**Kick-off: palletizing robot arm for the lifting-column station**

Our packaging customers stack cartons by hand in aisles too narrow for a fenced robot. We will build a six-axis collaborative robot arm with a vacuum gripper, standing on the top stage of our lifting column. Plan for 500 a year.

**Work**
- Payload 20 kg, gripper included. Reach 1800 mm.
- Cartons from 400 x 300 mm, up to 250 mm high and 13 kg. The gripper must stay inside the smallest carton's outline.
- Eight cartons a minute. A carton may be tipped 40° and held there.
- Every axis turns 360° each way from its zero, as far as the arm does not meet itself.

**Interfaces**
- The column's top stage is 165 mm square, with M10 threads on a 124 mm square. We supply its last 300 mm with the arm.
- The foot keeps to six M10 screws on a 210 mm circle, so that it also fits customers' own stands.
- Tool face to ISO 9409-1-50-4-M6.
- The existing cabinet supplies 48 V behind a slow 40 A fuse, with 60 A for 2 s, and two independent stop lines. The arm's typical draw is 600 W.

**Surroundings and safety**
- Carton dust and hose cleaning: the arm is IP65.
- It works beside people. One electrical fault must not prevent a stop.
- After a stop or power loss, the arm stays up and the carton stays on. A trapped person can be freed without drive power.

**Handling and service**
- Arm, gripper and column top together weigh under 90 kg.
- A technician can change a failed drive at the customer's with hand tools.

**Cost and shop**
This is a mid-priced product. We are a robot builder with our own casting, machining and electronics assembly. We have no furnace for solution heat treatment, so that work goes out. Tooling has to pay back at this volume.

---

**What the load asks of each axis**

1. **With the tool down, the worst pose is the level, stretched arm.** The payload alone asks 20 × 9.81 × 1.8 = 353 N m of the shoulder and 20 × 9.81 × 0.9 = 177 N m of the elbow. With the arm's own weight I estimate 590 and 250 N m, still to be tested.

2. **Tipping loads the wrist.** The centre of the gripper and a full carton hangs about 0.45 m below wrist 2, on an axis 128 mm beside wrist 1. Tool-down, wrist 1 bears about 29 N m, its own parts included. At 40° it bears 29 cos 40° + 89 sin 40° = 79 N m.

**Where the axes lie**

3. **Three parallel axes, then two offset wrist axes.** The lengths are 900 + 772 + 128 = 1800 mm. A wrist whose three axes meet in one point would spare wrist 1 the 128 mm lever. It would also need nested drives, made for that place only. The offset wrist takes the same drive three times, which makes 1500 alike a year.

4. **Three drive sizes.** Two sizes would save a set of parts, but the medium reducer weighs 2.9 kg and the small one 0.6 kg. Three medium ones in the wrist add 6.9 kg at about 0.8 m, or 54 N m. The elbow would then need 304 N m, over its rated 281.

**Torque through a hollow joint**

5. **Strain wave reducer, frameless motor and spring-applied brake on one hollow shaft.** The centre stays free for wires, which a full turn each way requires. At a gear efficiency of 0.75 the joints give:

| | Base, shoulder | Elbow | Wrists |
|---|---|---|---|
| Motor through gear, N m | 5.9 × 161 × 0.75 = 712 | 3.4 × 121 × 0.75 = 309 | 0.86 × 161 × 0.75 = 104 |
| Reducer, average / repeated peak, N m | 819 / 1147 | 281 / 459 | 64 / 120 |
| Rated, N m | 700 | 281 | 64 |
| Brake, N m | 8 × 161 = 1288 | 4 × 121 = 484 | 161 |
| Bearing's tilting moment, N m | 2250 | 1210 | 190 |
| Top speed, °/s | 125 | 150 | 210 |

- The base lifts nothing. With about 100 kg m² of stretched arm and load, and an estimated 80 from the rotor through the gear, 700 N m reaches full speed in 2.18 × 180 / 700 = 0.6 s. Its bearing takes the 590 N m of overturning.
- Wrist 2 needs 89 sin 40° = 57 N m. Wrist 3 turns about the load's own axis and needs little.
- Wrist 1's 79 N m is above its average limit, which is one of wear, and below the 95 N m that its drive may hold at standstill. It can hold a tipped carton, but its average over the cycle must stay under 64 N m.

6. **Slim bearings, made to order, in the large and small joints.** The catalogue units are 190 and 90 mm across. The slim ones are 174 and 86 mm, and fit barrels of 184 and 94 mm.

**Joining modules without outside screws**

7. **Each drive is a cartridge in a T-shaped housing.** It is built and run in on the bench, then held by a ring of screws reached from the open rear. If the motor and gear were built straight into the castings, a failed drive would mean stripping the arm on site.

8. **V-clamps between modules.** Axial screws would need heads and key room behind each flange, where the large neck is only about 4 mm long. Two 7075 half rings with 15° flanks and two screws from the side do it in a width of 18 mm at the large joints. Four unevenly spaced dowels carry the torque and allow one position only. I estimate that the large faces stay shut up to 2100 N m, against the brake's 1288.

**Light links, stiff housings**

9. **Upper arm and forearm are welded from 6061 tube and turned ends.** At its 3 mm wall the upper arm's section modulus is 54,100 mm³, so the 1288 N m at which the shoulder's brake slips gives 24 MPa, against a yield of about 105 MPa beside the welds. Their fatigue life has yet to be worked out. A casting with a 5 mm wall would add about 1.1 kg over the tube's 534 mm.

10. **Housings and elbow are A356, gravity die cast.** The stub's cable room is wider than its mouth, so it needs a sand core. Each metal die serves 500 to 1000 castings a year. The foot is sand cast. All go out for T6.

**Keeping water out and wires in**

11. **Rubber and foam at every seam.** A greased lip spans the 1.2 mm gap of each turning joint. Foam gaskets, squeezed from 4 to 2.6 mm, seal the caps. An O-ring seals the foot's cover.

12. **The bus runs from joint to joint through the shafts.** The main bundle is 9.5 mm thick in a free bore of 21 mm. Its wires lie loose, tied on both sides of each joint, so that each takes the twist by itself. Along the arm, only the air line lies outside.

13. **Two channels for every stop.** Each joint has two absolute encoder rings, read by two separate processors. Either stop line removes torque and closes the brakes. Battery lines open the base, shoulder and elbow brakes. A box at the cabinet, which is to come with the arm, must feed them from a 48 V battery through three hold-to-run buttons. The drive board must short the motor's windings meanwhile, so that the arm sinks slowly. Neither is in the model yet.

**Holding a tipped carton**

14. **Two vacuum bars with 36 cups.** At 40° a 13 kg carton pulls sideways with 82 N, 125 mm below the lips: 10.2 N m. One bar's 18 cups, at 19 N each, leave 8.7 N m about their outer edge, so one bar peels off. Two bars, 166 mm apart, leave about 69 N m. The ejectors suck without current, and non-return valves keep the vacuum for a short while if the air fails.

**Making**
- Foot, housings, elbow: cast, turned, drilled, powder-coated.
- Link tubes and ends, cartridge parts, clamps, tool collar and flange: turned and drilled.
- Caps and light ring: injection moulded. Seam rings, bands and slot plugs: pressed in nitrile rubber.
- Column, duct and vacuum bars: sawn from extrusions. Top plate, cable bracket, foot cover and gripper bridge: laser cut.
- Bought: reducers, motors, brakes, encoders, bearings, seals, connectors, cups, ejectors and slotted profile.

**Assembly**
1. Build each cartridge: stator and shaft into the cup, then carrier, reducer, brake, the motor's encoder ring, output flange with cable tube, the output's encoder ring, the encoder reader on its bridge, and the drive board.
2. Screw plate and foot to the column. Clamp on the base cartridge and lower its housing over it.
3. Repeat outward. From the elbow on, clamp each cartridge to the piece that it drives, then slide it into its housing.
4. Thread and tie the harnesses (those in the foot and both links before these are fitted), fit the tool end, close the caps, and add the gripper and air line.

To change a drive, first hang the arm from a hand hoist, as much of its 60 kg is loose once the ring screws are undone. Then remove the drive's cap, plugs and ring screws. At the base and shoulder, lift off the housing with the arm beyond it, then open the clamp. At the elbow and wrists a key reaches the clamp through a plugged slot.

**Check against the brief**

Three changes are still open, and the model that follows has none of them: the air hose through the wrists' shafts, the release of the wrists' brakes, and the battery box with the shorting of the windings. All three hold up its release, as do the air tank's size and the limits for work beside people.
- Payload 20 kg, gripper included: met on the torque estimates with the tool down. If 20 kg hangs below the gripper, the elbow needs about 299 N m, over its rated torque and under its peak. A larger reducer does not fit its 160 mm barrel.
- Reach: met, 1800 mm from shoulder axis to tool axis.
- Gripper inside 400 x 300 mm: met by the gripper itself, 344 x 246 mm over end caps and rail caps. Missed by its air hose, whose loop stands out about 320 mm from the tool's axis, above the carton. From the forearm on it must go inside, through the wrists' hollow shafts, whose 13 mm bore has room for it beside the wires, 5.5 + 6 = 11.5 mm. That takes ports in forearm and tool flange, a hole in the tool board, and a vent in case the hose leaks.
- Carton of 13 kg: met, as an estimated 5.5 kg gripper leaves 14.5 kg.
- Eight a minute: to be tested. The supply allows one lift in 6.8 s.
- Tipped 40° and held: met on estimate. Wrist 1 bears 79 against 95 N m. Tipped outward at full reach, the load's lever grows by 0.26 m, which adds 20 × 9.81 × 0.26 = 51 N m. The shoulder's 590 + 51 = 641 N m stay under its 700 by less than a tenth, on an estimated weight. The elbow needs 250 + 51 = 301 N m, under its peak of 459 but over the 281 that its drive may hold without end. So the controller must close both brakes, good for 1288 and 484 N m, during such a hold.
- 360° each way: the joints allow it, but it is missed with the gripper's hose fitted. The controller then keeps wrists 1 and 2 within 45° of tool-down and wrist 3 within 180°. Inside the shafts the hose would end these limits, if tests show that it bears the twist and the tight bends under the wrists' caps. The air line's length over the elbow, and the station's hose at the base, are to be tested.
- Column, foot and tool interfaces: met, with a 165 mm stage 300 mm long and M10 on a 124 mm square, six M10 on a 210 mm circle, and four M6 on a 50 mm circle in the face of a 63 mm spigot to ISO 9409-1-50-4-M6.
- 48 V and 600 W: to be tested. At the fuse's full 40 A each power core carries 20 A, which is high for the cable if it is ever enclosed.
- IP65: to be tested.
- Stop with one fault, arm and carton held: to be tested for the stop and the arm, and for the carton while there is air. Missed for the carton if the air fails with the power. Cartons leak, so an air tank at the station must then feed the ejectors; its size has to be worked out.
- Beside people: not met yet. With the three parallel axes turning together, the stretched tool can reach 2.18 × 1.8 + 2.62 × 0.9 + 3.67 × 0.128 = 6.8 m/s, so both channels also limit speed and force. The values have to come from contact tests, and may cost cycles.
- Freeing a person: not met yet at base, shoulder and elbow, which still need the battery box and the shorting of the windings. An open shoulder or elbow brake lets the arm sink, so it must be held. Missed at the wrists, which have no release; their brakes slip at 161 / 0.5 = 322 N on the carton. A fourth battery line and button must open them too, with their windings shorted alike, or a tipped carton swings down. The line needs small plugs of its own, as larger bus plugs would not pass the wrists' bore; their places on the drive boards have to be worked out.
- Under 90 kg: met on estimate, 60 + 5.5 + 12 = 77.5 kg.
- Drive change on site: to be tested. At the elbow and wrists the slot reaches a clamp screw only once the joint is turned to it. If a dead joint will not turn, its cartridge has to be drawn out together with the piece that it drives. The main bus plugs do not pass the cable tubes, so their contacts have to come out first. The arm hangs from the hand hoist meanwhile.
- Cost: not costed. Whether the dies and moulds pay back at 500 arms a year also has to be worked out before release. The made-to-order bearings and the outside heat treatment are the supply risks.

design.py (build123d, millimetres) builds the pieces and their assembly, and ends with product, the parts list, where each made piece names the folder of its shop programs. Its other words: bodies: what moves as one, the first standing still; joins: how the copies of a body hold; joints: a tree, each at 0 in the pose drawn; couples: gears, screws, belts and cables; order: each copy with the way it comes from, and how far; show: about six seconds of the product at work; stands: false if it is held, hung or bolted down; mounted: what a wall, door or bench holds; yearly: how many are made in a year; spec: the ratings, loads, sizes and flows of such a product; drives: what moves each axis; tools: tool points with their payload; harnesses: wires and cables with their ends, holds and runs, cut to length. Part 1 of 4:

FILE: design.py
"""Six-axis collaborative palletizing arm, 20 kg and 1800 mm, on the top of its column, with a two-bar vacuum gripper."""

import functools
import math
from collections import defaultdict
from types import SimpleNamespace

from build123d import *


# ---------------------------------------------------------------- axes and pose
SHOULDER_HEIGHT = 235  # J2 above the foot's underside
UPPER_ARM = 900  # J2 to J3
FOREARM = 772  # J3 to J4
WRIST_SIDE = 172.5  # J5 beside J1
WRIST_STEP = 128  # forearm to J5, and J4 to J6
TOOL_REACH = 125  # J5 to the tool face
STAND_TURN = 25  # the column's faces against the arm's plane
UPPER_ARM_RISE = 61
FOREARM_DROP = 39.5
TOOL_TURN = 8

# ---------------------------------------------------------------- screws, fits, edges
PITCH = {2.5: 0.45, 3: 0.5, 4: 0.7, 5: 0.8, 6: 1, 8: 1.25, 10: 1.5}
TAP_DRILL = {2.5: 2.05, 3: 2.5, 4: 3.3, 5: 4.2, 6: 5, 8: 6.8, 10: 8.5}
CLEARANCE = {2.5: 2.9, 3: 3.4, 4: 4.5, 5: 5.5, 6: 6.6, 8: 9, 10: 11}
HEAD = {2.5: 4.5, 3: 5.5, 4: 7, 5: 8.5, 6: 10, 8: 13, 10: 16}  # ISO 4762
KEY = {2.5: 2, 3: 2.5, 4: 3, 5: 4, 6: 5, 8: 6, 10: 8}
COUNTERBORE = {2.5: 5, 3: 6, 4: 7.5, 5: 9, 6: 10.5, 8: 14, 10: 17}
PILLAR_FLATS = {2.5: 4.5, 3: 5.5, 4: 7}
PILLAR_STUD = {2.5: 4, 3: 6, 4: 6}  # shorter than the housings' ledges, which lie on the motor cups
EDGE = 0.4  # lead-in on every turned edge
SLIP = 0.04  # off the diameter of a pilot, in its H7 bore
GUIDE = 0.06  # off the spigot that centres a coupling before its dowels enter
RIM_PLAY = 0.3  # off the rims behind the output bearing, which alone centres a cartridge
BEARING_FIT = 0.01  # k5
HOUSING_FIT = 0.01  # M6
BOND = 0.06  # room for adhesive, on the diameter

# ---------------------------------------------------------------- couplings between modules
# The flanks get MoS2 paste (friction 0.15). The 12.9 screws get thread locker and are tightened in turn: M6 to 15 N m (14 kN), M5 to 9 (10 kN), M3 to 1.8 (3.5 kN).
# After friction round the hoop, the faces then stay shut up to 2100 N m (large), 1250 (medium), 870 (forearm) and 250 (small); the brakes give 1288, 484, 484 and 161.
FLANK = 15  # slope of the clamped flanges
LAND = 2  # behind a shoulder: an unbroken seat, of the clamp's diameter, for the seam ring
CLAMP_GAP = 1  # each half ends this far short of the split
DOWEL_PLAY = 0.1  # dowels are pressed into the bored half, and slip into the piloted half
BREAK_THROUGH = 0.3  # a pilot bore runs this far past its flange
THROAT = 2  # behind a housing's pilot the cored hole stays this much smaller, a side


def coupling(**sizes):
    """One size of coupling. Its spigot enters 2 mm before the dowels, which are spaced unevenly, so that it seats one way only."""
    c = SimpleNamespace(**sizes)
    c.spigot = c.proud + 2
    return c


COUPLING_L = coupling(name="Large", neck=138, lip=148, tip=4.5, root=1.5, width=18, clamp=174, screw=6, seat=8, screw_length=20, pilot=106, back=21,
                      dowel=8, dowel_length=18, proud=6, dowel_circle=122, dowel_angles=(45, 117))
COUPLING_M = coupling(name="Medium", neck=118, lip=127, tip=4, root=1.5, width=16, clamp=150, screw=5, seat=7, screw_length=20, pilot=86, back=18,
                      dowel=6, dowel_length=16, proud=5, dowel_circle=100, dowel_angles=(56, 146))
COUPLING_F = coupling(name="Forearm", neck=82, lip=91, tip=4, root=1.5, width=16, clamp=114, screw=5, seat=7, screw_length=16, pilot=58, back=20,
                      dowel=6, dowel_length=16, proud=5, dowel_circle=70, dowel_angles=(45, 105))
COUPLING_S = coupling(name="Small", neck=66, lip=71, tip=2.4, root=0.8, width=10, clamp=86.5, screw=3, seat=4.5, screw_length=12, pilot=49, back=11,
                      dowel=4, dowel_length=10, proud=3, dowel_circle=58, dowel_angles=(45, 105))

# ---------------------------------------------------------------- the three joint sizes
SEAM_SLANT = 14  # the cap's seam rises toward the stub
CAP_WALL = 2.5
CAP_DRAFT = 1
CAP_TONGUE, CAP_TONGUE_DEPTH, CAP_TONGUE_LENGTH, CAP_TONGUE_PLAY = 1, 4, 4, 0.5  # ribs that centre cap and gasket in the barrel
CAP_TONGUE_ANGLES = (16, 72, 165)  # on each side, clear of the pillars and the leads
CAP_ROOT = CAP_WALL / 4  # radius where these ribs meet the wall; a larger one would sink the face outside
SQUEEZE = 0.2  # of every O-ring and solid gasket
GASKET, GASKET_FITTED = 4, 2.6  # the caps' gaskets of closed-cell silicone foam
BEARING_WIDTH = 7
SEAL_WIDTH, NOSE_SEAL_WIDTH = 7, 4
WAVE_SPRING, WAVE_PRESS = 1.6, 0.3  # fitted height, and how far it is drawn into its bearing
BOARD, BOARD_HOLE = 1.6, 3.2
BOARD_SPACER, GAP_PAD = 3, 3.5  # a drive board stands this high over the heat bridge, on a soft pad of this thickness
LEG_ANGLES = (60, 180, 300)  # of the heat bridge
BRIDGE_PLATE, BRIDGE_PILOT = 3, 1.5
TUBE_BEARING_WIDTH, READER_SCREW = 4, 2.5
NUT_PITCH, NUT_HEIGHT, NUT_NOTCH, NUT_NOTCHES = 0.75, 3, 3, 4  # the lock nut behind the brake's hub
RING_NECK, RING_WEB, RING_FLAT, RING_ROOM = 2.5, 2, 0.3, 1  # encoder rings: hub, disc, depth of the flats that key them, and air to what they pass
SENSOR, RIDE_HEIGHT = 1.1, 0.5  # a sensor's height, and its gap to the track
MOTOR_SHIM, OUTPUT_SHIM = 0.5, 1  # the middle ones of the graded shims that set this gap to 0.1 each way
TIE_POST = 21  # height of the tie mount on a drive board
BRAKE_PLATE, BRAKE_GAP = 2, 0.25  # pitch of the plates, and the air on each side of the open disc
BRAKE_ANGLES = (30, 150, 270)
MOTOR_LEAD_ANGLE, BRAKE_LEAD_ANGLE, READER_LEAD_ANGLE = 120, 240, 262
BOARD_TURN = MOTOR_LEAD_ANGLE - 90  # a drive board's motor plug lies on its own +y
STACK_SCREWS = 4
BUS_VOLTS, GEAR_EFFICIENCY = 48, 0.75
MAIN_FUSE, WRIST_FUSE, TOOL_FUSE = 40, 10, 1  # amps


def board_size(peg_offsets, **sizes):
    """One size of drive board. plugs: the middles of their pins; turns: of those that stand turned; post: the tie mount; pad: under the power stage (length, width, y)."""
    board = SimpleNamespace(**sizes)
    pegs = [(Vector(board.plugs[ref]) + Vector(x, y).rotate(Axis.Z, board.turns.get(ref, 0)), size) for ref, offsets in peg_offsets.items() for x, y, size in offsets]
    board.pegs = [(peg.X, peg.Y, size) for peg, size in pegs]
    return board


# Peg holes of Molex Nano-Fit 2x4 and Mega-Fit 2x3 headers: (x, y, diameter)
NANO_FIT_8, MEGA_FIT_6 = [(-2.59, 0, 1.3)], [(-10.87, -3.18, 3), (10.87, -3.18, 3)]
MAIN_BOARD = board_size({"J1": MEGA_FIT_6, "J2": MEGA_FIT_6, "J3": MEGA_FIT_6, "J6": NANO_FIT_8}, name="Main", size=116, circle=107, stagger=5, post=(21, 0), pad=(64, 19, 29.5),
                        plugs={"J1": (21, -37.5), "J2": (45, -7.5), "J3": (0, 46), "J6": (45, 12), "J7": (38, -27.2), "J8": (12, -49)}, turns={"J2": 90})
WRIST_BOARD = board_size({"J1": NANO_FIT_8, "J2": NANO_FIT_8}, name="Wrist", size=70, circle=62, stagger=7.5, post=(14.5, -2), pad=(30, 9, 18.2),
                         plugs={"J1": (14, -21.5), "J2": (28, -5), "J3": (0, 28.2), "J6": (25.5, 5)}, turns={})


def joint_size(**sizes):
    """One size of joint. z runs along its axis, from the output's mating face to the cap; x points to the housing's stub."""
    j = SimpleNamespace(**sizes)
    j.z_seam = -j.coupling.width / 2 - 1 - LAND
    j.z_skirt = j.z_seam + j.seam_width
    j.z_hub = j.flange - 10
    j.z_pilot = j.flange + 2
    j.z_nose = j.z_pilot - NOSE_SEAL_WIDTH
    j.z_collar = j.z_nose - 1
    j.z_ring = j.flange + j.spline_width
    j.z_hat = j.z_ring + 0.5 + j.ring_width
    j.z_carrier = j.z_hat + j.hat
    j.z_cup = j.z_carrier + j.carrier
    j.z_ledge = j.z_cup + j.cup_flange
    j.z_room = j.z_ledge + j.ledge
    j.z_stack = j.z_cup + 1 + j.winding
    j.z_wall = j.z_stack + j.stack + j.winding + 1
    j.z_rear_bearing = j.z_wall + 3.5
    j.z_brake = j.z_rear_bearing + BEARING_WIDTH
    j.z_encoder = j.z_brake + j.brake_length + RING_ROOM
    j.z_motor_shim = j.z_encoder - RING_NECK - MOTOR_SHIM
    j.z_nut = j.z_motor_shim - NUT_HEIGHT
    j.z_relief = j.z_nut - 2 * NUT_PITCH
    j.z_output_ring = j.z_encoder + RING_WEB + RING_ROOM
    j.z_output_shim = j.z_output_ring - OUTPUT_SHIM
    j.z_shaft_end = j.z_output_shim - RING_ROOM
    j.z_tracks = j.z_output_ring + RING_WEB
    j.z_reader = j.z_tracks + RIDE_HEIGHT + SENSOR
    j.z_plate = j.z_reader + BOARD + BRIDGE_PLATE
    j.z_board = j.z_plate + BOARD_SPACER
    j.reader = j.journal + 31
    j.flats = j.nut + 0.4
    j.motor_seat, j.output_seat = j.nut - 1, j.tube + 1
    j.hub = j.journal + 3.6
    j.bridge_hub = j.tube_bearing + 4
    j.z_tube_end = j.z_board + BOARD + 1
    j.z_cap_boss = j.z_room + j.cap_pillar
    j.tilting = int(j.load_ratings[1] * j.race / 3 // 10 * 10)
    torque_per_amp = math.sqrt(1.5) * BUS_VOLTS / (j.rpm * math.pi / 30)
    j.amps = round(j.holding / ((j.ratio + 1) * GEAR_EFFICIENCY * torque_per_amp), 1)  # in each phase, without end
    return j


# rated: the joint's torque without end, the lesser of what the motor gives and of the reducer's limit for average torque (average). peak: the reducer's repeated peak.
# holding: what it may hold at standstill without end, where only the motor's heat counts, as the limit for average torque is one of wear.
# build: sizes 45 and 20 keep the catalogue's gear set and its torques, but its bearing units (190 and 90 across) don't go into these barrels. They are ordered with a slim
#   bearing, which has load_ratings of its own (C and C0, kN), and whose screws grip by friction to 1900 and 200 N m. The allowed tilting moment is two thirds of the static one.
# rpm: the motor's speed without load on 48 V; a joint's top speed takes 88% of it at most.
LARGE = joint_size(
    name="Large", coupling=COUPLING_L, barrel=184, stub=178, stub_axis=111, stub_face=107, seam_width=15.5,
    seam_height=47, cap_edge=(91, 14), cap_crown=(52, 101, 150), cap_screws=6, cap_screw=4, cap_circle=163,
    wall=5, skirt_bore=177, ledge=9, cap_pillar=95, cap_rib=2, key_slot=None,
    frame=45, ratio=160, rated=700, holding=700, average=819, peak=1147, speed=125, reducer_grams=(555, 1380, 1980, 400, 600, 550), flange=14, teeth=114.3, spline=138, spline_width=19,
    build="made to order with a slim flange", load_ratings=(25, 48),
    ring=174, ring_width=34, race=141, brim=150, roller=5, ring_circle=162, ring_screws=12, screw=6, stack_screw=5, hat=4, cords=(1, 1),
    output_screws=20, output_screw=5, output_circle=128, output_screw_length=35, ring_screw_length=40, stack_screw_length=50, carrier=4, cup_flange=9, cup=137,
    stator=130, stack=27, winding=6.5, rim=2.8, air_gap=98, rotor=80, slots=24, poles=28, torque=5.9, rpm=3800, motor_grams=(760, 510, 520),
    journal=40, bearing=52, seal=62, nose=35, nose_seal=42, shaft_bore=29, nut=36, hub_flats=5, tube=25, tube_bore=22, tube_bearing=32, press=0.05, waves=4, wave_sheet=0.5,
    brake=82, brake_length=18, brake_circle=72, brake_screw=3, brake_grip=10, brake_screw_length=16, brake_torque=8, brake_grams=520,
    bridge=131, bridge_bore=115, bridge_flat=44, bridge_circle=123, bridge_screw_length=30, board=MAIN_BOARD, lead_hole=12, motor_wire="AWG12 PTFE",
)
MEDIUM = joint_size(
    name="Medium", coupling=COUPLING_M, barrel=160, stub=156, stub_axis=83, stub_face=100, seam_width=4,
    seam_height=34, cap_edge=(88, 28), cap_crown=(36, 94, 120), cap_screws=6, cap_screw=4, cap_circle=135,
    wall=5, skirt_bore=152, ledge=8, cap_pillar=75, cap_rib=2, key_slot=(22, 6),
    frame=32, ratio=120, rated=281, holding=281, average=281, peak=459, speed=150, reducer_grams=(465, 915, 955, 230, 157, 190), flange=12, teeth=81.3, spline=112, spline_width=14,
    build="catalogue flange", load_ratings=(19, 32),
    ring=142, ring_width=24, race=114, brim=114, roller=4, ring_circle=132, ring_screws=12, screw=5, stack_screw=4, hat=3.5, cords=(1, 1),
    output_screws=16, output_screw=5, output_circle=100, output_screw_length=30, ring_screw_length=35, stack_screw_length=40, carrier=4, cup_flange=9, cup=121,
    stator=115, stack=17, winding=6, rim=2.5, air_gap=87, rotor=72, slots=24, poles=28, torque=3.4, rpm=3450, motor_grams=(375, 310, 260),
    journal=40, bearing=52, seal=62, nose=35, nose_seal=42, shaft_bore=29, nut=36, hub_flats=5, tube=25, tube_bore=22, tube_bearing=32, press=0.05, waves=4, wave_sheet=0.5,
    brake=82, brake_length=13, brake_circle=72, brake_screw=3, brake_grip=10, brake_screw_length=16, brake_torque=4, brake_grams=370,
    bridge=115, bridge_bore=99, bridge_flat=40, bridge_circle=107, bridge_screw_length=25, board=MAIN_BOARD, lead_hole=10, motor_wire="AWG16 PTFE",
)
SMALL = joint_size(
    name="Small", coupling=COUPLING_S, barrel=94, stub=90, stub_axis=58, stub_face=70, seam_width=4,
    seam_height=34, cap_edge=(56, 12), cap_crown=(37.5, 70, 4), cap_screws=4, cap_screw=2.5, cap_circle=79,
    wall=4, skirt_bore=88, ledge=5, cap_pillar=65, cap_rib=7, key_slot=(14, 4),
    frame=20, ratio=160, rated=64, holding=95, average=64, peak=120, speed=210, reducer_grams=(73, 154, 238, 81, 32, 38), flange=7, teeth=50.8, spline=65, spline_width=8.5,
    build="made to order with a slim flange", load_ratings=(5.6, 8.6),
    ring=86, ring_width=14.5, race=67, brim=67, roller=2.5, ring_circle=79, ring_screws=8, screw=3, stack_screw=2.5, hat=3, cords=(0.6, 1),
    output_screws=12, output_screw=3, output_circle=58, output_screw_length=20, ring_screw_length=25, stack_screw_length=25, carrier=3, cup_flange=5, cup=72,
    stator=68, stack=13, winding=4, rim=2, air_gap=44, rotor=32, slots=18, poles=20, torque=0.86, rpm=6450, motor_grams=(135, 95, 70),
    journal=25, bearing=37, seal=40, nose=22, nose_seal=28, shaft_bore=19, nut=22, hub_flats=4, tube=16, tube_bore=14, tube_bearing=22, press=0.04, waves=3, wave_sheet=0.45,
    brake=54, brake_length=11, brake_circle=47, brake_screw=2.5, brake_grip=7.5, brake_screw_length=12, brake_torque=1, brake_grams=130,
    bridge=69, bridge_bore=57, bridge_flat=23, bridge_circle=62, bridge_screw_length=25, board=WRIST_BOARD, lead_hole=6, motor_wire="AWG20 silicone",
)
WRIST_1_STUB_FACE = 59
SEAL_GAP, LIP_PRESS = 1.2, 0.5  # a seam ring's lip spans the gap, and is bent back by the housing that turns on it
SEAM_STRETCH, SEAM_BEAD = 0.015, 0.4  # a seam ring grips its land, and its bead is pressed into the face behind it
PLUG_RIM, PLUG_SINK, PLUG_GRIP = 1, 1.5, 0.15  # the stepped plug in a skirt's key slot, and its oversize a side
BAND_BEAD = 0.8  # pressed into the shoulder beside a band
STRETCH = 0.012  # of a rubber ring on its clamp; the bore is drawn free and the outside as fitted

# ---------------------------------------------------------------- foot: (radius, height, blend radius)
FOOT_OUTLINE = [(120, 0), (120, 7), (119.4, 36, 90), (92, 94, 40), (91.5, 112)]
FOOT_ROOM = [(78, 0), (78, 16, 2), (111.5, 16, 4), (111.5, 35.5, 60), (85, 92, 20), (84.5, 103, 5)]
POCKET_WALL, INLET_PAD = 6, 102
COVER, COVER_THICKNESS, COVER_RECESS, COVER_LEVEL = 185, 3, 186, 6.5  # the cover lies sunk in the foot's underside
COVER_SCREWS, COVER_SCREW, COVER_CIRCLE, COVER_THREAD = 8, 3, 176, 6  # in blind holes, outside the O-ring
COVER_RING, COVER_CORD, COVER_GROOVE = 162, 2, 2.5
FOOT_FACE = SHOULDER_HEIGHT - LARGE.stub_axis
FOOT_SCREWS, FOOT_CIRCLE, FOOT_SCREW, FOOT_SEAT = 6, 210, 10, 16
FOOT_DOWEL_CIRCLE, FOOT_DOWEL_ANGLE, FOOT_TURN = 226, 60, 60  # the foot stands with its socket to the rear
EARTH_SCREW, EARTH_THREAD, EARTH_ANGLE, EARTH_CIRCLE, FOOT_TIE_RADIUS = 4, 9, -20, 122, 60  # under the foot's top flange
POCKET_FLOOR, POCKET_RADIUS, POCKET_SPREAD, POCKET_DRAFT = 27, 9.5, 40, 1.5
INLET_THREAD, INLET_DEPTH, INLET_HEIGHT, INLET_SEAT, INLET_SPOT = 20, 13, 28, 114, 38  # M20 x 1.5; the spot face takes a 25 mm deep socket, 35 across
INLET_STEM, M23, M23_SOCKET, M23_THREAD, M23_PLUG = 10, 23, 20, 8, 56  # M23 x 1 power connector
ARM_CABLE = 13

# ---------------------------------------------------------------- links: (radius, distance from the inner axis, blend radius)
UPPER_ARM_OUTLINE = [(90, 129), (90, 139, 20), (81.5, 172, 100), (78, 290, 2000), (78, 730, 1000), (79, 788)]
UPPER_ARM_BORE, UPPER_ARM_WELDS = 150, (186, 720)
FOREARM_OUTLINE = [(59.5, 114), (59.5, 125, 30), (49.5, 152, 50), (49, 300, 5000), (45, 703)]
FOREARM_BORE, FOREARM_WELDS = 86, (164, 646)
BACKING, BACKING_WALL, BACKING_PLAY = 6, 3, 0.3  # the lip on a link's end that centres the tube and backs the weld
ELBOW_FACE, ELBOW_OUTLET = 104, 118
ELBOW_WALL = 5
ELBOW_DEPTH = LARGE.stub_face + LARGE.stub_axis - MEDIUM.stub_axis - (WRIST_SIDE - WRIST_STEP)
# Sections of the bend: inner point (x, z), outer point (x, z), width
ELBOW_ROWS = [((78.5, -15), (-77, -40), 156), ((80.5, -19.5), (-64, -80), 154), ((83.5, -23), (-36, -115), 148), ((87, -26), (4, -137), 139), ((90.5, -28), (49, -147), 128)]
TIE_MOUNT, TIE_MOUNT_HEIGHT, TIE_MOUNT_STEM = 8, 4.5, 3
BAND_PROUD = 0.6
LABEL_ANGLE, LABEL_TURN, LABEL_FROM, LABEL_TO = 56, 186, 9, 71  # the blank rating plate on the base housing

# ---------------------------------------------------------------- tool end, z as in the last joint
TOOL_FACE = SMALL.stub_axis - TOOL_REACH
TOOL_COLLAR, TOOL_BODY, TOOL_CORNER = 92, 90, 5
LIGHT_RING, LIGHT_RING_BORE, LIGHT_TOP, LIGHT_SLOT = 97, 86, -19, 11
LIGHT_GASKET = 1
LIGHT_WIDTH = LIGHT_SLOT - 2 * LIGHT_GASKET * (1 - SQUEEZE)
TOOL_PLAY = 0.14  # of the flange's posts in the collar
TOOL_POSTS, TOOL_ROOM, TOOL_FLOOR, TOOL_PILOT, TOOL_WINDOW = 85.6, 66, -52, 2, 24
TOOL_SCREWS, TOOL_SCREW, TOOL_CIRCLE, TOOL_SEAT = 6, 4, 75, -51
TOOL_DOWELS = SimpleNamespace(dowel=3, dowel_length=8, proud=3, dowel_circle=79, dowel_angles=(53, 113))  # beside four of the screws: they clock the flange and carry its torque
ISO_SPIGOT, ISO_HEIGHT, ISO_RECESS, ISO_CIRCLE, ISO_SCREW, ISO_PIN = 63, 6, 31.5, 50, 6, 6  # ISO 9409-1-50-4-M6
ISO_THREAD, ISO_PIN_DEPTH = 9.5, 8.5
TOOL_BOARD, TOOL_BOARD_CIRCLE, TOOL_TIE, TOOL_BUS_PLUG = 64, 56, (8, 0), (14, -11)
SOCKET_HEIGHT, SOCKET_ANGLE, SOCKET_SEAT, SOCKET_THREAD, SOCKET_SPOT = -42, 195, 43, 10, 16  # M8 socket in an M10 x 0.75 thread

# ---------------------------------------------------------------- gripper, z down from the tool face
ADAPTER, ADAPTER_HEIGHT, ADAPTER_CHAMFER = 66, 14, 2
PROFILE, PROFILE_SLOT, PROFILE_LIP, PROFILE_DEPTH, PROFILE_PORTS = 30, 6.2, 3, 9.2, 22  # 30 x 30 profile, slot 6
PORT_THREAD = 14  # depth of the M4 threads in the ports of extrusions
SPACER_LENGTH = 105
BRIDGE_LENGTH, BRIDGE_WIDTH, BRIDGE_THICKNESS, BRIDGE_CORNER, BRIDGE_SCREW_SPAN = 220, 70, 8, 14, 40
RAIL_LENGTH, RAIL_SPAN, RAIL_CAP, RAIL_CAP_HEAD = 236, 190, 3, 12
RAIL_CAP_STEM, RAIL_CAP_DEPTH = 7, 8  # over the rivet's ribs
BAR_LENGTH, BAR_WIDTH, BAR_HEIGHT, BAR_SPAN, BAR_CORNER = 316, 76, 44, 166, 3
BAR_SLOT, BAR_SLOT_DEPTH, BAR_SLOT_LEVEL, BAR_SLOT_OPEN = 6, 1.5, -5, 12  # a strip covers each side's slot, but for its last 12 mm
BAR_SIDE, BAR_DECK, BAR_PORTS = 3.5, 6.5, (66, 34)
END_CAP, END_GASKET = 13, 1
CUPS, CUP_PITCH, CUP_ROWS, CUP, CUP_HEIGHT = 9, 35.5, 36, 35, 48
CUP_THREAD, CUP_THREAD_PITCH, CUP_TAP_DRILL = 9.73, 0.907, 8.8  # G1/8
ANGLE_LEG, ANGLE_WIDTH, ANGLE_WALL = 28, 26, 4
EJECTOR_LENGTH, EJECTOR_SIDE, EJECTOR_END, EJECTOR_OFFSET, EJECTOR_SCREW_SPAN = 128, 28, 24, 20, 104
VACUUM_PORT, PORT_RING, PORT_CORD = 10, 14, 1.5  # the suction port and its O-ring
PORT_GROOVE = PORT_CORD * (1 - SQUEEZE)
AIR_LINE, UNION, UNION_LENGTH = 6, 10, 26
STRAP, STRAP_LAP, STRAP_TAIL = 1.5, 30, 65  # the band's thickness, and the angles over which it lies double before and behind its buckle
UPPER_STRAP, UPPER_STRAP_WIDTH, UPPER_STRAP_ANGLE, UPPER_BUCKLE = 166, 12, 62, 80
FOREARM_STRAP, FOREARM_STRAP_WIDTH, FOREARM_STRAP_ANGLE, FOREARM_BUCKLE, UNION_SLANT = 646, 18, 40, 55, 62

# ---------------------------------------------------------------- stand
COLUMN, COLUMN_CHAMFER, COLUMN_SEAMS = 165, 16, 76
COLUMN_HEIGHT, COLUMN_WALL, COLUMN_PORTS, COLUMN_THREAD = 300, 5, 124, 35  # the top stage of the lifting column
PLATE, PLATE_CORNER, PLATE_STOCK, PLATE_EDGE = 240, 85, 20, 0.5
PLATE_THICKNESS = PLATE_STOCK - 0.5  # ground flat on both faces
BRACKET_LENGTH, BRACKET_WIDTH, BRACKET_THICKNESS, BRACKET_CORNER, BRACKET_SHIFT, BRACKET_DROP = 78, 126, 20, 14, -35, 7
BRACKET_STEP = 5  # its front half, with the grommet, lies this much lower
BRACKET_SCREWS, BRACKET_SCREW_DROP, BRACKET_SINK, DUCT_SINK = (-28, 10), 7.5, 36, 9.5
GROMMET, GROMMET_HOLE, GROMMET_AT = 58, 48, (38, -66)
DUCT_WIDTH, DUCT_DEPTH, DUCT_WALL, DUCT_AT = 44, 30, 3, (50, -24)
DUCT_HOLE, DUCT_HOLE_DROP, DUCT_HOLE_SHIFT = 3, 88, 8
FOOT_LEVEL = COLUMN_HEIGHT + PLATE_THICKNESS

UP = (Align.CENTER, Align.CENTER, Align.MIN)
DOWN = (Align.CENTER, Align.CENTER, Align.MAX)


# ================================================================ features that many pieces share
def polar(radius, angle, z=0):
    return (radius * math.cos(math.radians(angle)), radius * math.sin(math.radians(angle)), z)


def bolt_circle(diameter, count, z=0, start=None):
    """Evenly spaced places; the first lies half a step from +x unless start says otherwise."""
    first = 180 / count if start is None else start
    return [polar(diameter / 2, first + k * 360 / count, z) for k in range(count)]


def segments(points, edge=EDGE):
    """A closed outline as (start, end, centre of the arc or None). A point's third number is its blend radius; square outside corners get a chamfer of edge."""
    corners = [Vector(p[0], p[1]) for p in points]
    sense = math.copysign(1, sum(a.cross(b).Z for a, b in zip(corners, corners[1:] + corners[:1])))
    turns = []
    for k, (point, here) in enumerate(zip(points, corners)):
        before, after = corners[k - 1] - here, corners[(k + 1) % len(corners)] - here
        a, b = before.normalized(), after.normalized()
        half = math.acos(max(-1, min(1, a.dot(b)))) / 2
        if len(point) == 3 and point[2]:
            run = point[2] / math.tan(half)
            turns.append((here + a * run, here + b * run, here + (a + b).normalized() * (point[2] / math.sin(half))))
        elif len(point) == 2 and edge and abs(a.dot(b)) < 0.05 and b.cross(a).Z * sense > 0:
            run = min(edge, 0.4 * before.length, 0.4 * after.length)
            turns.append((here + a * run, here + b * run, None))
        else:
            turns.append((here, here, None))
    joined = [part for turn, following in zip(turns, turns[1:] + turns[:1]) for part in (turn, (turn[1], following[0], None))]
    return [part for part in joined if (part[1] - part[0]).length > 1e-6]


def outline(points, edge=EDGE):
    """The half section of a round piece, from (radius, z) points, as a face in the XZ plane."""
    edges = []
    for start, end, centre in segments(points, edge):
        if centre is None:
            edges.append(Edge.make_line(start, end))
        else:
            middle = centre + ((start + end) / 2 - centre).normalized() * (start - centre).length
            edges.append(Edge.make_three_point_arc(start, middle, end))
    return Plane.XZ * Face(Wire(edges))


def ring(bore, outside, z0, z1):
    return [(bore / 2, z0), (outside / 2, z0), (outside / 2, z1), (bore / 2, z1)]


def drill(diameter, depth):
    """A hole down from each current location."""
    Cylinder(diameter / 2, depth, align=DOWN, mode=Mode.SUBTRACT)


def tap(size, depth):
    """A blind thread down from each current location, drilled three pitches deeper."""
    drill(size, depth)
    drill(TAP_DRILL[size], depth + 3 * PITCH[size])


def counterbore(size, depth, sink):
    drill(CLEARANCE[size], depth)
    drill(COUNTERBORE[size], sink)


def from_below(places):
    return Locations(*[Location(place, (180, 0, 0)) for place in places])


def facing(place, way):
    return Plane(place, z_dir=way).location


def shoulder(c):
    """How far a coupling's shoulder lies behind its mating face."""
    return c.width / 2 + 1


def lip(c, face, way):
    """A coupling's flange from its mating face to its neck. way: 1 if the piece lies toward +z."""
    root = c.tip + (c.lip - c.neck) / 2 * math.tan(math.radians(FLANK))
    return [(c.lip / 2, face), (c.lip / 2, face + way * c.tip), (c.neck / 2, face + way * root)]


def socket_end(c, face):
    """The bored half of a coupling, from its pilot to its shoulder; the piece lies toward -z."""
    return [(c.pilot / 2, face), *lip(c, face, -1), (c.neck / 2, face - shoulder(c), c.root)]


def seam_land(c, face):
    """The step behind a bored half's shoulder, on which a seam ring seals."""
    return [(c.clamp / 2, face - shoulder(c)), (c.clamp / 2, face - shoulder(c) - LAND)]


def spigot_end(c, face, way):
    """The piloted half of a coupling, from its spigot to its neck."""
    return [((c.pilot - GUIDE) / 2, face - way * c.spigot), ((c.pilot - GUIDE) / 2, face), *lip(c, face, way)]


def dowel_places(c, z=0):
    return [polar(c.dowel_circle / 2, side * angle, z) for angle in c.dowel_angles for side in (1, -1)]


def dowel_hole(c, slip=False):
    """Diameter and depth of the hole that a dowel is pressed into, or slips into."""
    return (c.dowel + DOWEL_PLAY, c.proud + 1) if slip else (c.dowel, c.dowel_length - c.proud + 0.5)


def dowel_holes(c, face, slip=False):
    """Blind reamed holes in the mating face whose outward normal is the z of face."""
    with Locations(*[face * Pos(place) for place in dowel_places(c)]):
        drill(*dowel_hole(c, slip))


# ================================================================ housings and caps
def seam_plane(j, lift=0):
    slant = math.radians(SEAM_SLANT)
    return Plane((0, 0, j.stub_axis + j.seam_height), x_dir=(math.cos(slant), 0, math.sin(slant)), z_dir=(-math.sin(slant), 0, math.cos(slant))).offset(lift)


def stub_plane(j, distance=0):
    """On the stub's axis, with z pointing out of the stub."""
    return Plane((distance, 0, j.stub_axis), x_dir=(0, 0, 1), z_dir=(1, 0, 0))


def housing_bores(j):
    """Skirt, reducer seat and ledge."""
    seat = j.z_hat - 3
    return [(j.skirt_bore / 2, j.z_skirt), (j.skirt_bore / 2, seat), (j.ring / 2, seat), (j.ring / 2, j.z_ledge), (j.cup / 2 + 0.25, j.z_ledge), (j.cup / 2 + 0.25, j.z_room, 0)]


def pilot_depth(c):
    return c.spigot + 2


def stub_room(j, face):
    """The cable way inside the stub; it opens into the barrel behind the ledge."""
    with BuildPart() as room:
        with BuildSketch(stub_plane(j)):
            Circle(j.stub / 2 - j.wall - 1)
        extrude(amount=face - j.coupling.back)
        with BuildSketch(stub_plane(j)):
            Circle(j.coupling.pilot / 2 - THROAT)
        extrude(amount=face)
        Cylinder(j.barrel / 2 - 0.5, j.z_room + 3, align=UP, mode=Mode.SUBTRACT)
        split(bisect_by=seam_plane(j, -j.wall), keep=Keep.BOTTOM)
    return room.part


def has_land(j, face):
    """Joints turn on the stubs of the large and the long wrist housings; the others carry only a link."""
    return j is not MEDIUM and face == j.stub_face


def stub_end(j, face):
    """From a stub's pilot to its outside."""
    c = j.coupling
    points = socket_end(c, face) + seam_land(c, face) * has_land(j, face)
    return [*points, (j.stub / 2, points[-1][1])]


def key_slot_plane(j):
    """The floor of the step in the skirt's key slot: opposite the stub, level with the clamp's screws, with z pointing outward."""
    return Plane((PLUG_SINK - j.barrel / 2, 0, 0), x_dir=(0, 1, 0), z_dir=(-1, 0, 0))


def make_housing(j, face=None):
    """T-shaped casting: the barrel takes the drive cartridge, the stub is clamped to the next module."""
    c, face, top = j.coupling, face or j.stub_face, j.stub_axis + j.barrel
    with BuildPart() as stub:
        section = outline([(0, 0, 0), (0, face - pilot_depth(c), 0), (c.pilot / 2, face - pilot_depth(c)), *stub_end(j, face), (j.stub / 2, 0, 0)])
        revolve(stub_plane(j).location * Rot(0, 0, 180) * section, Axis((0, 0, j.stub_axis), (1, 0, 0)))
        Cylinder(j.barrel / 2 - 1, top, align=UP, mode=Mode.SUBTRACT)
    with BuildPart() as opening:
        Cylinder(j.barrel / 2 + 0.3, top, align=UP, rotation=(0, 0, 180))
        split(bisect_by=seam_plane(j), keep=Keep.TOP)
    with BuildPart() as housing:
        room = j.barrel / 2 - j.wall
        revolve(Rot(0, 0, 180) * outline([(j.barrel / 2, j.z_skirt), *housing_bores(j), (room, j.z_room), (room, top), (j.barrel / 2, top)]), Axis.Z)
        add(stub.part)
        add(opening.part, mode=Mode.SUBTRACT)
        add(stub_room(j, face), mode=Mode.SUBTRACT)
        dowel_holes(c, stub_plane(j, face).location)
        with Locations(*bolt_circle(j.ring_circle, j.ring_screws, j.z_room)):
            drill(CLEARANCE[j.screw], j.ledge)
        with Locations(*bolt_circle(j.cap_circle, j.cap_screws, j.z_room)):  # threads of the cap's pillars
            drill(j.cap_screw, j.ledge)
        if j.key_slot:  # where the skirt covers the clamp, a straight key reaches each of its screws through this slot, once the joint is turned there
            for rim, depth in ((0, -j.wall), (PLUG_RIM, PLUG_SINK + 1)):
                with BuildSketch(key_slot_plane(j)):
                    SlotOverall(*[size + 2 * rim for size in j.key_slot])
                extrude(amount=depth, mode=Mode.SUBTRACT)
    return housing.part


def make_slot_plug(j):
    """Rubber plug that seals the key slot, flush with the barrel."""
    with BuildPart() as plug:
        for rim, depth in ((PLUG_GRIP, PLUG_SINK - (j.barrel - j.skirt_bore) / 2), (PLUG_RIM + PLUG_GRIP, PLUG_SINK + 1)):
            with BuildSketch():
                SlotOverall(*[size + 2 * rim for size in j.key_slot])
            extrude(amount=depth)
        with Locations((0, 0, PLUG_SINK - j.barrel / 2)):
            Cylinder(j.barrel / 2, j.barrel, rotation=(90, 0, 0), mode=Mode.INTERSECT)
    return plug.part


def cap_skin(j, wall=0):
    """The cap's outer body, or with a wall the room inside it, before the seam cuts it."""
    low = j.seam_height - j.barrel / 2 * math.tan(math.radians(SEAM_SLANT)) - 2
    (edge, edge_blend), (crown_radius, crown, crown_blend) = j.cap_edge, j.cap_crown
    top_radius = j.barrel / 2 - (edge - low) * math.tan(math.radians(CAP_DRAFT))
    slope = math.atan2(crown - edge, top_radius - crown_radius)
    points = [(0, low), (j.barrel / 2 - wall, low), (top_radius - wall, edge - wall * math.tan(math.pi / 4 - slope / 2), edge_blend - wall),
              (crown_radius - wall * math.tan(slope / 2), crown - wall, crown_blend - wall), (0, crown - wall)]
    with BuildPart() as skin:
        revolve(Pos(0, 0, j.stub_axis) * outline(points, 0), Axis.Z)
    return skin.part


def cap_wells(j):
    """The sunk seats of the cap's screws, and their holes."""
    with BuildPart() as wells:
        with Locations(*bolt_circle(j.cap_circle, j.cap_screws, j.z_cap_boss + 2)):
            Cone(HEAD[j.cap_screw] / 2 + 0.4, HEAD[j.cap_screw] / 2 + 1.1, 40, align=UP)
            Cylinder(CLEARANCE[j.cap_screw] / 2, 2, align=DOWN)
    return wells.part


def cap_room(j):
    with BuildPart() as room:
        add(cap_skin(j, CAP_WALL))
        add(cap_tongues(j), mode=Mode.SUBTRACT)
        fillet([edge for edge in room.edges(Select.NEW) if seam_plane(j).to_local_coords(edge @ 0.5).Z > 0], CAP_ROOT)
        with BuildSketch(Plane.XY.offset(j.z_cap_boss)):  # bosses, ribbed to the side wall
            with PolarLocations(j.cap_circle / 2, j.cap_screws, 180 / j.cap_screws):
                Circle(HEAD[j.cap_screw] / 2 + 2)
                Rectangle(20, j.cap_rib, align=(Align.MIN, Align.CENTER))
        extrude(amount=40, taper=-CAP_DRAFT, mode=Mode.SUBTRACT)
    return room.part


def cap_tongues(j):
    """Six ribs down the side wall, whose ends pass through the gasket into the barrel."""
    reach, tongues = j.barrel / 2 - j.wall - CAP_TONGUE_PLAY, []
    for angle in [side * a for a in CAP_TONGUE_ANGLES for side in (-1, 1)]:
        rim = j.stub_axis + j.seam_height + polar(j.barrel / 2, angle)[0] * math.tan(math.radians(SEAM_SLANT))
        tip, root, top, back = rim - CAP_TONGUE_LENGTH, rim + GASKET + 2, j.stub_axis + j.cap_crown[1], reach - CAP_TONGUE_DEPTH
        spread = (top - tip) * math.tan(math.radians(CAP_DRAFT / 2))
        with BuildPart() as rib:
            with BuildSketch(Plane.XZ):
                Polygon((back, tip), (reach - 1, tip), (reach - 0.1, tip + 1.5), (reach, root), (j.barrel / 2, root), (j.barrel / 2, top), (back - spread, top), align=None)
            extrude(amount=CAP_TONGUE + spread, both=True)
            with BuildSketch(Plane.YZ):
                Polygon((-CAP_TONGUE / 2, tip), (CAP_TONGUE / 2, tip), (CAP_TONGUE / 2 + spread, top), (-CAP_TONGUE / 2 - spread, top), align=None)
            extrude(amount=j.barrel, mode=Mode.INTERSECT)
            add(cap_skin(j, CAP_WALL / 2), rotation=(0, 0, 90), mode=Mode.INTERSECT)
        tongues.append(rib.part.rotate(Axis.Z, angle))
    return tongues


def make_cap(j):
    with BuildPart() as cap:
        add(cap_skin(j))
        split(bisect_by=seam_plane(j, GASKET_FITTED), keep=Keep.TOP)
        add(cap_tongues(j))
        add(cap_room(j), mode=Mode.SUBTRACT)
        add(cap_wells(j), mode=Mode.SUBTRACT)
    return cap.part


def gasket_radii(j):
    """The gasket stands a little proud of the barrel, as a bead round the seam."""
    return j.barrel / 2 - j.wall, j.barrel / 2 + 0.3


def make_cap_gasket(j):
    stretch = 1 / math.cos(math.radians(SEAM_SLANT))
    inner, outer = gasket_radii(j)
    with BuildPart() as gasket:
        with BuildSketch():
            Ellipse(outer * stretch, outer)
            Ellipse(inner * stretch, inner, mode=Mode.SUBTRACT)
        extrude(amount=GASKET)
    return gasket.part


def make_rating_plate():
    with BuildPart() as plate:
        revolve(Rot(0, 0, LABEL_TURN - LABEL_ANGLE / 2) * outline(ring(LARGE.barrel, LARGE.barrel + 0.6, LABEL_FROM, LABEL_TO), 0), Axis.Z, LABEL_ANGLE)
    return plate.part


def bead(c, bore, z, height):
    """On the back of a rubber ring, just outside the clamp's diameter."""
    return [(bore, z, 0), (c.clamp / 2 + 0.2, z - height), (c.clamp / 2 + 0.8, z - height), (c.clamp / 2 + 1.4, z)]


def seam_ring_profile(j):
    bore, rim, top, tip = j.coupling.clamp / 2 * (1 - SEAM_STRETCH), j.barrel / 2, j.z_skirt - SEAL_GAP, j.z_skirt + LIP_PRESS
    return [*bead(j.coupling, bore, j.z_seam, SEAM_BEAD), (rim, j.z_seam), (rim, top, 0), (rim - 0.8, top), (rim - 0.9, tip, 0), (rim - 1.3, tip, 0), (rim - 2, top), (bore, top)]


def make_seam_ring(j):
    """Rubber ring whose greased lip seals the turning gap of a joint. Its bore and bead seal on the fixed piece, so that nothing reaches the clamp's splits."""
    with BuildPart() as seam:
        revolve(outline(seam_ring_profile(j)), Axis.Z)
    return seam.part


def band_profile(c, tube_radius, end, step=0):
    bore, rim, start = c.clamp / 2 * (1 - STRETCH), tube_radius + BAND_PROUD, -shoulder(c) - step
    return [*bead(c, bore, start, BAND_BEAD), (rim, start), (rim, end), (bore, end)]


BANDS = {
    "Shoulder band": band_profile(COUPLING_L, UPPER_ARM_OUTLINE[0][0], UPPER_ARM_OUTLINE[0][1] - LARGE.stub_face, LAND),
    "Upper arm band": band_profile(COUPLING_M, UPPER_ARM_OUTLINE[-1][0], UPPER_ARM - MEDIUM.stub_face - UPPER_ARM_OUTLINE[-1][1]),
    "Elbow band": band_profile(COUPLING_F, FOREARM_OUTLINE[0][0], FOREARM_OUTLINE[0][1] - ELBOW_FACE),
    "Wrist band": band_profile(COUPLING_S, FOREARM_OUTLINE[-1][0], FOREARM - WRIST_1_STUB_FACE - FOREARM_OUTLINE[-1][1]),
}


def make_band(name):
    """Rubber sleeve over the clamp at a tube's end: it grips the tube, and its bead seals on the housing."""
    with BuildPart() as band:
        revolve(outline(BANDS[name]), Axis.Z)
    return band.part


def clamp_profile(c):
    slope = math.tan(math.radians(FLANK))
    bore, floor = c.neck / 2 + 0.5, c.lip / 2 + 0.5
    mouth, bottom = c.tip + (c.lip / 2 - bore) * slope, c.tip - 0.5 * slope
    return [*ring(2 * bore, c.clamp, -c.width / 2, c.width / 2), (bore, mouth), (floor, bottom), (floor, -bottom), (bore, -mouth)]


def clamp_screw_radius(c):
    return c.lip / 2 + 1.1 + COUNTERBORE[c.screw] / 2


def clamp_thread_depth(c):
    return c.screw_length - c.seat - CLAMP_GAP + 2 * PITCH[c.screw]


def make_clamp_half(c):
    """Half of a V-clamp, counterbored at one end and tapped at the other."""
    with BuildPart() as half:
        revolve(Rot(0, 0, 180) * outline(clamp_profile(c)), Axis.Z)
        split(bisect_by=Plane.YZ.offset(CLAMP_GAP), keep=Keep.TOP)
        with Locations(facing((c.clamp / 2, clamp_screw_radius(c), 0), (1, 0, 0))):
            counterbore(c.screw, c.clamp / 2, c.clamp / 2 - c.seat)
        with Locations((c.seat, clamp_screw_radius(c), 0)):
            Box(c.clamp, c.width, COUNTERBORE[c.screw], align=(Align.MIN, Align.MIN, Align.CENTER), mode=Mode.SUBTRACT)
        with Locations(facing((CLAMP_GAP, -clamp_screw_radius(c), 0), (-1, 0, 0))):
            tap(c.screw, clamp_thread_depth(c))
    return half.part


# ================================================================ foot and links
EARTH_PLACE = polar(EARTH_CIRCLE / 2, EARTH_ANGLE, FOOT_FACE - COUPLING_L.back)
FOOT_TIE_PLACE = (FOOT_TIE_RADIUS, 0, FOOT_FACE - COUPLING_L.back)


def foot_dowel_places(turn=0):
    return bolt_circle(FOOT_DOWEL_CIRCLE, 2, 0, FOOT_DOWEL_ANGLE + turn)


def foot_profile():
    c = COUPLING_L
    recess = [(FOOT_ROOM[0][0], COVER_LEVEL, 0), (COVER_RECESS / 2, COVER_LEVEL), (COVER_RECESS / 2, 0)]
    return [*FOOT_OUTLINE, *(socket_end(c, FOOT_FACE) + seam_land(c, FOOT_FACE))[::-1], (c.pilot / 2, FOOT_FACE - c.back, 0), *FOOT_ROOM[:0:-1], *recess]


def foot_pockets(wall=0, floor=POCKET_FLOOR, draft=POCKET_DRAFT):
    """Six V-shaped pockets over the foot's screws, or with a wall the bosses behind them."""
    spread, reach, radius = math.radians(POCKET_SPREAD), 45, POCKET_RADIUS + wall
    with BuildPart() as pocket:
        with BuildSketch(Plane.XY.offset(floor)) as vee:
            apex = -radius / math.sin(spread)
            Polygon((apex, 0), (apex + reach, -reach * math.tan(spread)), (apex + reach, reach * math.tan(spread)), align=None)
            fillet(vee.vertices().sort_by(Axis.X)[0], radius)
        extrude(amount=FOOT_FACE - POCKET_FLOOR - floor, taper=-draft)
    with BuildPart() as pockets:
        with PolarLocations(FOOT_CIRCLE / 2, FOOT_SCREWS, 180 / FOOT_SCREWS):
            add(pocket.part)
    return pockets.part


def foot_bosses():
    """Inside the shell, on its bottom flange: behind the pockets and the socket."""
    floor = FOOT_ROOM[1][1] - 1
    with BuildPart() as bosses:
        add(foot_pockets(POCKET_WALL, 0, 0))
        with Locations(facing((INLET_PAD, 0, INLET_HEIGHT), (1, 0, 0))):
            Cylinder(INLET_SPOT / 2 + 2, INLET_DEPTH, align=UP)
        revolve(Rot(0, 0, 180) * outline([(0, floor), (FOOT_ROOM[2][0] + 2, floor), *[(r + 2, *rest) for r, *rest in FOOT_ROOM[3:]], (0, FOOT_ROOM[-1][1])], 0), Axis.Z, mode=Mode.INTERSECT)
    return bosses.part

def make_foot():
    with BuildPart() as foot:
        revolve(Rot(0, 0, 180) * outline(foot_profile()), Axis.Z)
        add(foot_bosses())
        add(foot_pockets(), mode=Mode.SUBTRACT)
        with Locations(*bolt_circle(FOOT_CIRCLE, FOOT_SCREWS, POCKET_FLOOR)):
            counterbore(FOOT_SCREW, POCKET_FLOOR, POCKET_FLOOR - FOOT_SEAT)
        with from_below(foot_dowel_places()):
            drill(*dowel_hole(COUPLING_L, slip=True))
        with from_below([EARTH_PLACE]):
            tap(EARTH_SCREW, EARTH_THREAD)
        with from_below([FOOT_TIE_PLACE]):
            drill(TIE_MOUNT_STEM, 6)
        dowel_holes(COUPLING_L, Pos(0, 0, FOOT_FACE))
        with Locations(facing((INLET_SEAT + 10, 0, INLET_HEIGHT), (1, 0, 0))):
            drill(INLET_SPOT, 10)
            drill(INLET_THREAD, 10 + INLET_DEPTH)
        middle = COVER_RING + COVER_CORD
        revolve(outline(ring(middle - COVER_GROOVE, middle + COVER_GROOVE, COVER_LEVEL, COVER_LEVEL + COVER_CORD * (1 - SQUEEZE)), 0), Axis.Z, mode=Mode.SUBTRACT)
        with from_below(bolt_circle(COVER_CIRCLE, COVER_SCREWS, COVER_LEVEL)):
            tap(COVER_SCREW, COVER_THREAD)
    return foot.part


def make_foot_cover():
    """Seals the arm's underside, whatever it stands on."""
    with BuildPart() as cover:
        with BuildSketch():
            Circle(COVER / 2)
            with Locations(*bolt_circle(COVER_CIRCLE, COVER_SCREWS)):
                Circle(CLEARANCE[COVER_SCREW] / 2, mode=Mode.SUBTRACT)
        extrude(amount=COVER_THICKNESS)
    return cover.part


def link(skin, bore, welds, near, far, start, end, far_turn):
    """An extruded tube, welded between a flared root and a tip; z starts at its inner mating face."""
    return SimpleNamespace(skin=[(r, z - start, *blend) for r, z, *blend in skin], bore=bore, welds=[z - start for z in welds], near=near, far=far, start=start, length=end - start,
                           far_face=Location((0, 0, end - start), (0, 0, far_turn)))


UPPER_LINK = link(UPPER_ARM_OUTLINE, UPPER_ARM_BORE, UPPER_ARM_WELDS, COUPLING_L, COUPLING_M, LARGE.stub_face, UPPER_ARM - MEDIUM.stub_face, 0)
FORE_LINK = link(FOREARM_OUTLINE, FOREARM_BORE, FOREARM_WELDS, COUPLING_F, COUPLING_S, ELBOW_FACE, FOREARM - WRIST_1_STUB_FACE, 180)


def skin_radius(t, distance):
    """The link's radius at a distance from its inner axis."""
    z = distance - t.start
    for start, end, centre in segments([(0, t.skin[0][1]), *t.skin, (0, t.skin[-1][1])], 0):
        if start.Y <= z <= end.Y and start.X > 0:
            if centre is None:
                return start.X + (end.X - start.X) * (z - start.Y) / (end.Y - start.Y)
            return centre.X + math.copysign(math.sqrt((start - centre).length ** 2 - (z - centre.Y) ** 2), start.X - centre.X)


def skin_between(t, z0, z1):
    return [(skin_radius(t, t.start + z0), z0, 0), *[p for p in t.skin if z0 < p[1] < z1], (skin_radius(t, t.start + z1), z1, 0)]


def link_flange(c, face, way, band_end):
    """From the back of a link's flange, through its bore and round its coupling, to the seat of its band."""
    bore, back = c.pilot / 2 - 5, face + way * shoulder(c)
    return [(bore, face + way * c.back), (bore, face - way * c.spigot), *spigot_end(c, face, way), (c.neck / 2, back, c.root), (c.clamp / 2, back), (c.clamp / 2, band_end)]


def weld_lip(t, z, way):
    seat = (t.bore - BACKING_PLAY) / 2
    return [(seat, z), (seat, z + way * BACKING), (t.bore / 2 - BACKING_WALL, z + way * BACKING)]


def root_recess(t):
    """The flare is hollowed behind its mouth."""
    rim, floor, back = t.bore / 2 - BACKING_WALL, t.near.clamp / 2 - 6, t.near.back
    return [(rim, t.welds[0] - BACKING, 0), (floor, t.skin[1][1] + 4, 0), (floor, back + 1, 0), (rim, back + 1, 0), (rim, back, 0)]


def root_profile(t):
    return [*link_flange(t.near, 0, 1, t.skin[0][1]), *skin_between(t, t.skin[0][1], t.welds[0]), *weld_lip(t, t.welds[0], 1), *root_recess(t)]


def tip_profile(t):
    return [*link_flange(t.far, t.length, -1, t.skin[-1][1]), *skin_between(t, t.welds[1], t.skin[-1][1])[::-1], *weld_lip(t, t.welds[1], -1), (t.bore / 2 - BACKING_WALL, t.length - t.far.back, 3)]


def tube_profile(t):
    return [(t.bore / 2, t.welds[0], 0), *skin_between(t, *t.welds), (t.bore / 2, t.welds[1], 0)]


def tie_seats(t):
    """In the bore of each end flange, looking at the axis."""
    return [Plane((c.pilot / 2 - 5, 0, z), x_dir=(0, 0, 1), z_dir=(-1, 0, 0)).location for c, z in ((t.near, shoulder(t.near) - t.near.root - 1.6), (t.far, t.length - shoulder(t.far) + t.far.root + 1.6))]


def make_tie_mount(height=TIE_MOUNT_HEIGHT):
    """A saddle with a slot for a cable tie; a tall one stands on a post."""
    with BuildPart() as mount:
        with Locations((0, 0, height)):
            Box(TIE_MOUNT, TIE_MOUNT, TIE_MOUNT_HEIGHT - 0.5, align=DOWN)
        Cylinder(TIE_MOUNT_STEM / 2 + 0.06, 4, align=DOWN)
        Cylinder(TIE_MOUNT_STEM / 2 + 1.5 * (height > TIE_MOUNT_HEIGHT), height - TIE_MOUNT_HEIGHT + 1, align=UP)
        with Locations((0, 0, height - 2.1)):
            Box(5, TIE_MOUNT, 1.8, mode=Mode.SUBTRACT)
    return mount.part


def make_link_end(profile, c, face, tie_seat):
    with BuildPart() as end:
        revolve(Rot(0, 0, 180) * outline(profile), Axis.Z)
        dowel_holes(c, face, slip=True)
        with Locations(tie_seat), Locations((0, 0, 1)):
            drill(TIE_MOUNT_STEM, 30)
    return end.part


def make_link_root(t):
    return make_link_end(root_profile(t), t.near, Rot(180, 0, 0), tie_seats(t)[0])


def make_link_tip(t):
    return make_link_end(tip_profile(t), t.far, t.far_face, tie_seats(t)[1])


def make_tube(t):
    with BuildPart() as tube:
        revolve(outline(tube_profile(t)), Axis.Z)
    return tube.part


ELBOW_OUTLET_PLANE = Plane((ELBOW_FACE, 0, -ELBOW_DEPTH), x_dir=(0, 0, 1), z_dir=(1, 0, 0))


@functools.cache
def elbow_skin(wall=0):
    """The domed bend between its two shoulders, or with a wall the room inside it."""
    top, end = -shoulder(COUPLING_M), ELBOW_FACE - shoulder(COUPLING_F)
    rows = [((MEDIUM.stub / 2, top), (-MEDIUM.stub / 2, top), MEDIUM.stub), *ELBOW_ROWS,
            ((end, ELBOW_OUTLET / 2 - ELBOW_DEPTH), (end, -ELBOW_OUTLET / 2 - ELBOW_DEPTH), ELBOW_OUTLET)]
    sections = []
    for (x0, z0), (x1, z1), width in rows:
        inner, outer = Vector(x0, 0, z0), Vector(x1, 0, z1)
        across, middle = (inner - outer).normalized() * ((inner - outer).length / 2 - wall), (inner + outer) / 2
        places = [middle + across * x + Vector(0, width / 2 - wall, 0) * y for x, y, _ in bolt_circle(2, 24, 0, 0)]
        sections.append(Face(Wire([Edge.make_spline(places, periodic=True, parameters=list(range(25)))])))
    with BuildPart() as skin:
        loft(sections)
    return skin.part


@functools.cache
def elbow_room():
    """The elbow's inside, between the backs of its two flanges."""
    with BuildPart() as room:
        add(elbow_skin(ELBOW_WALL))
        with Locations((ELBOW_FACE - COUPLING_F.back, 0, -COUPLING_M.back)):
            Box(2 * MEDIUM.stub, 2 * MEDIUM.stub, 2 * MEDIUM.stub, align=(Align.MAX, Align.CENTER, Align.MAX), mode=Mode.INTERSECT)
    return room.part


def make_elbow():
    with BuildPart() as elbow:
        add(elbow_skin())
        add(elbow_room(), mode=Mode.SUBTRACT)
        for c, face in ((COUPLING_M, Plane.XY), (COUPLING_F, ELBOW_OUTLET_PLANE)):
            with Locations(face.location):
                drill(c.pilot, c.back + 1)
            flange = outline([*socket_end(c, 0), (c.neck / 2 + 3, -shoulder(c), 0), (c.neck / 2 + 3, -shoulder(c) - 1, 0), (c.pilot / 2, -shoulder(c) - 1, 0)])
            revolve(face.location * flange, Axis(face.origin, face.z_dir))
            dowel_holes(c, face.location)
        (seat, top), (_, floor) = seam_land(COUPLING_M, 0)
        revolve(Rot(0, 0, 90) * outline([(seat - EDGE - 1, top + 1), (seat, top - EDGE), (seat, floor), (MEDIUM.stub, floor), (MEDIUM.stub, top + 1)], 0), Axis.Z, mode=Mode.SUBTRACT)
    return elbow.part


# ================================================================ made pieces of a drive cartridge
def spline_pilot(j):
    return math.ceil(j.teeth + 1.2)


def output_flange_profile(j):
    c = j.coupling
    dish, pilot = c.pilot / 2 - 4, (spline_pilot(j) - SLIP) / 2
    seal = [(j.nose_seal / 2, j.z_pilot), (j.nose_seal / 2, j.z_nose), (j.nose / 2 + 1.5, j.z_nose, 0), (j.nose / 2 + 1.5, j.z_collar), (j.tube / 2, j.z_collar, 0)]
    return [(j.tube / 2, j.z_hub), (dish, j.z_hub), (dish, -c.spigot), *spigot_end(c, 0, 1), (c.neck / 2, j.flange), (pilot, j.flange), (pilot, j.z_pilot), *seal]


def output_places(j, z=0):
    """The reducer's output screws; the dowels stand between them."""
    return bolt_circle(j.output_circle, j.output_screws, z, 0)


def make_output_flange(j):
    with BuildPart() as flange:
        revolve(Rot(0, 0, 180 / j.output_screws) * outline(output_flange_profile(j)), Axis.Z)
        with from_below(output_places(j)):
            counterbore(j.output_screw, j.flange, j.output_screw + 0.5)
        dowel_holes(j.coupling, Rot(180, 0, 0), slip=True)
    return flange.part


def cable_tube_profile(j):
    """Pressed into the output flange up to its collar. At the rear: the seats of the output encoder's ring and of the bearing that steadies it."""
    pressed, collar, keyed, seat = (j.tube + j.press) / 2, j.tube / 2 + 1, (j.output_seat - SLIP) / 2, (j.tube - BEARING_FIT) / 2
    end = j.z_tracks + RING_WEB
    return [(j.tube_bore / 2, j.z_hub), (pressed, j.z_hub), (pressed, j.z_collar), (collar, j.z_collar, 0), (collar, j.z_output_shim, 0), (keyed, j.z_output_shim),
            (keyed, end), (seat, end), (seat, j.z_tube_end), (j.tube_bore / 2, j.z_tube_end)]


def cut_flats(across, z0, z1):
    """Two flats on a shaft."""
    with Locations((0, 0, z0)), PolarLocations(across / 2, 2, 90):
        Box(3, across, z1 - z0, align=(Align.MIN, Align.CENTER, Align.MIN), mode=Mode.SUBTRACT)


def make_cable_tube(j):
    with BuildPart() as tube:
        revolve(outline(cable_tube_profile(j)), Axis.Z)
        cut_flats(j.output_seat - 2 * RING_FLAT, j.z_output_ring - OUTPUT_SHIM / 2, j.z_tube_end)
    return tube.part


def spring_seat(j):
    return j.z_cup - BEARING_WIDTH - WAVE_SPRING


def seal_seat(j):
    return spring_seat(j) - 1.4


def front_carrier_profile(j):
    """Its nose carries the shaft seal, the wave spring and the front bearing, which slides in it; its rear spigot centres it in the motor cup, and stops short of the stator."""
    nose, front = j.seal / 2 + 3, seal_seat(j) - SEAL_WIDTH
    pilot, rim, spigot, seat = (j.brim - SLIP) / 2, (j.ring - RIM_PLAY) / 2, j.stator / 2, j.bearing / 2
    return [(j.seal / 2, front), (nose, front), (nose, j.z_carrier - 2), (pilot, j.z_carrier - 2), (pilot, j.z_carrier), (rim, j.z_carrier), (rim, j.z_cup),
            (spigot, j.z_cup), (spigot, j.z_stack - 1), (spigot - j.rim + 0.5, j.z_stack - 1), (spigot - j.rim + 0.5, j.z_cup), (seat, j.z_cup),
            (seat, spring_seat(j)), (seat - 4, spring_seat(j)), (seat - 4, seal_seat(j)), (j.seal / 2, seal_seat(j))]


def make_front_carrier(j):
    with BuildPart() as carrier:
        revolve(outline(front_carrier_profile(j)), Axis.Z)
        with Locations(*bolt_circle(j.ring_circle, j.ring_screws, j.z_cup)):
            drill(CLEARANCE[j.screw], j.carrier)
        with Locations(*bolt_circle(j.ring_circle, STACK_SCREWS, j.z_cup, 0)):
            drill(CLEARANCE[j.stack_screw], j.carrier)
    return carrier.part
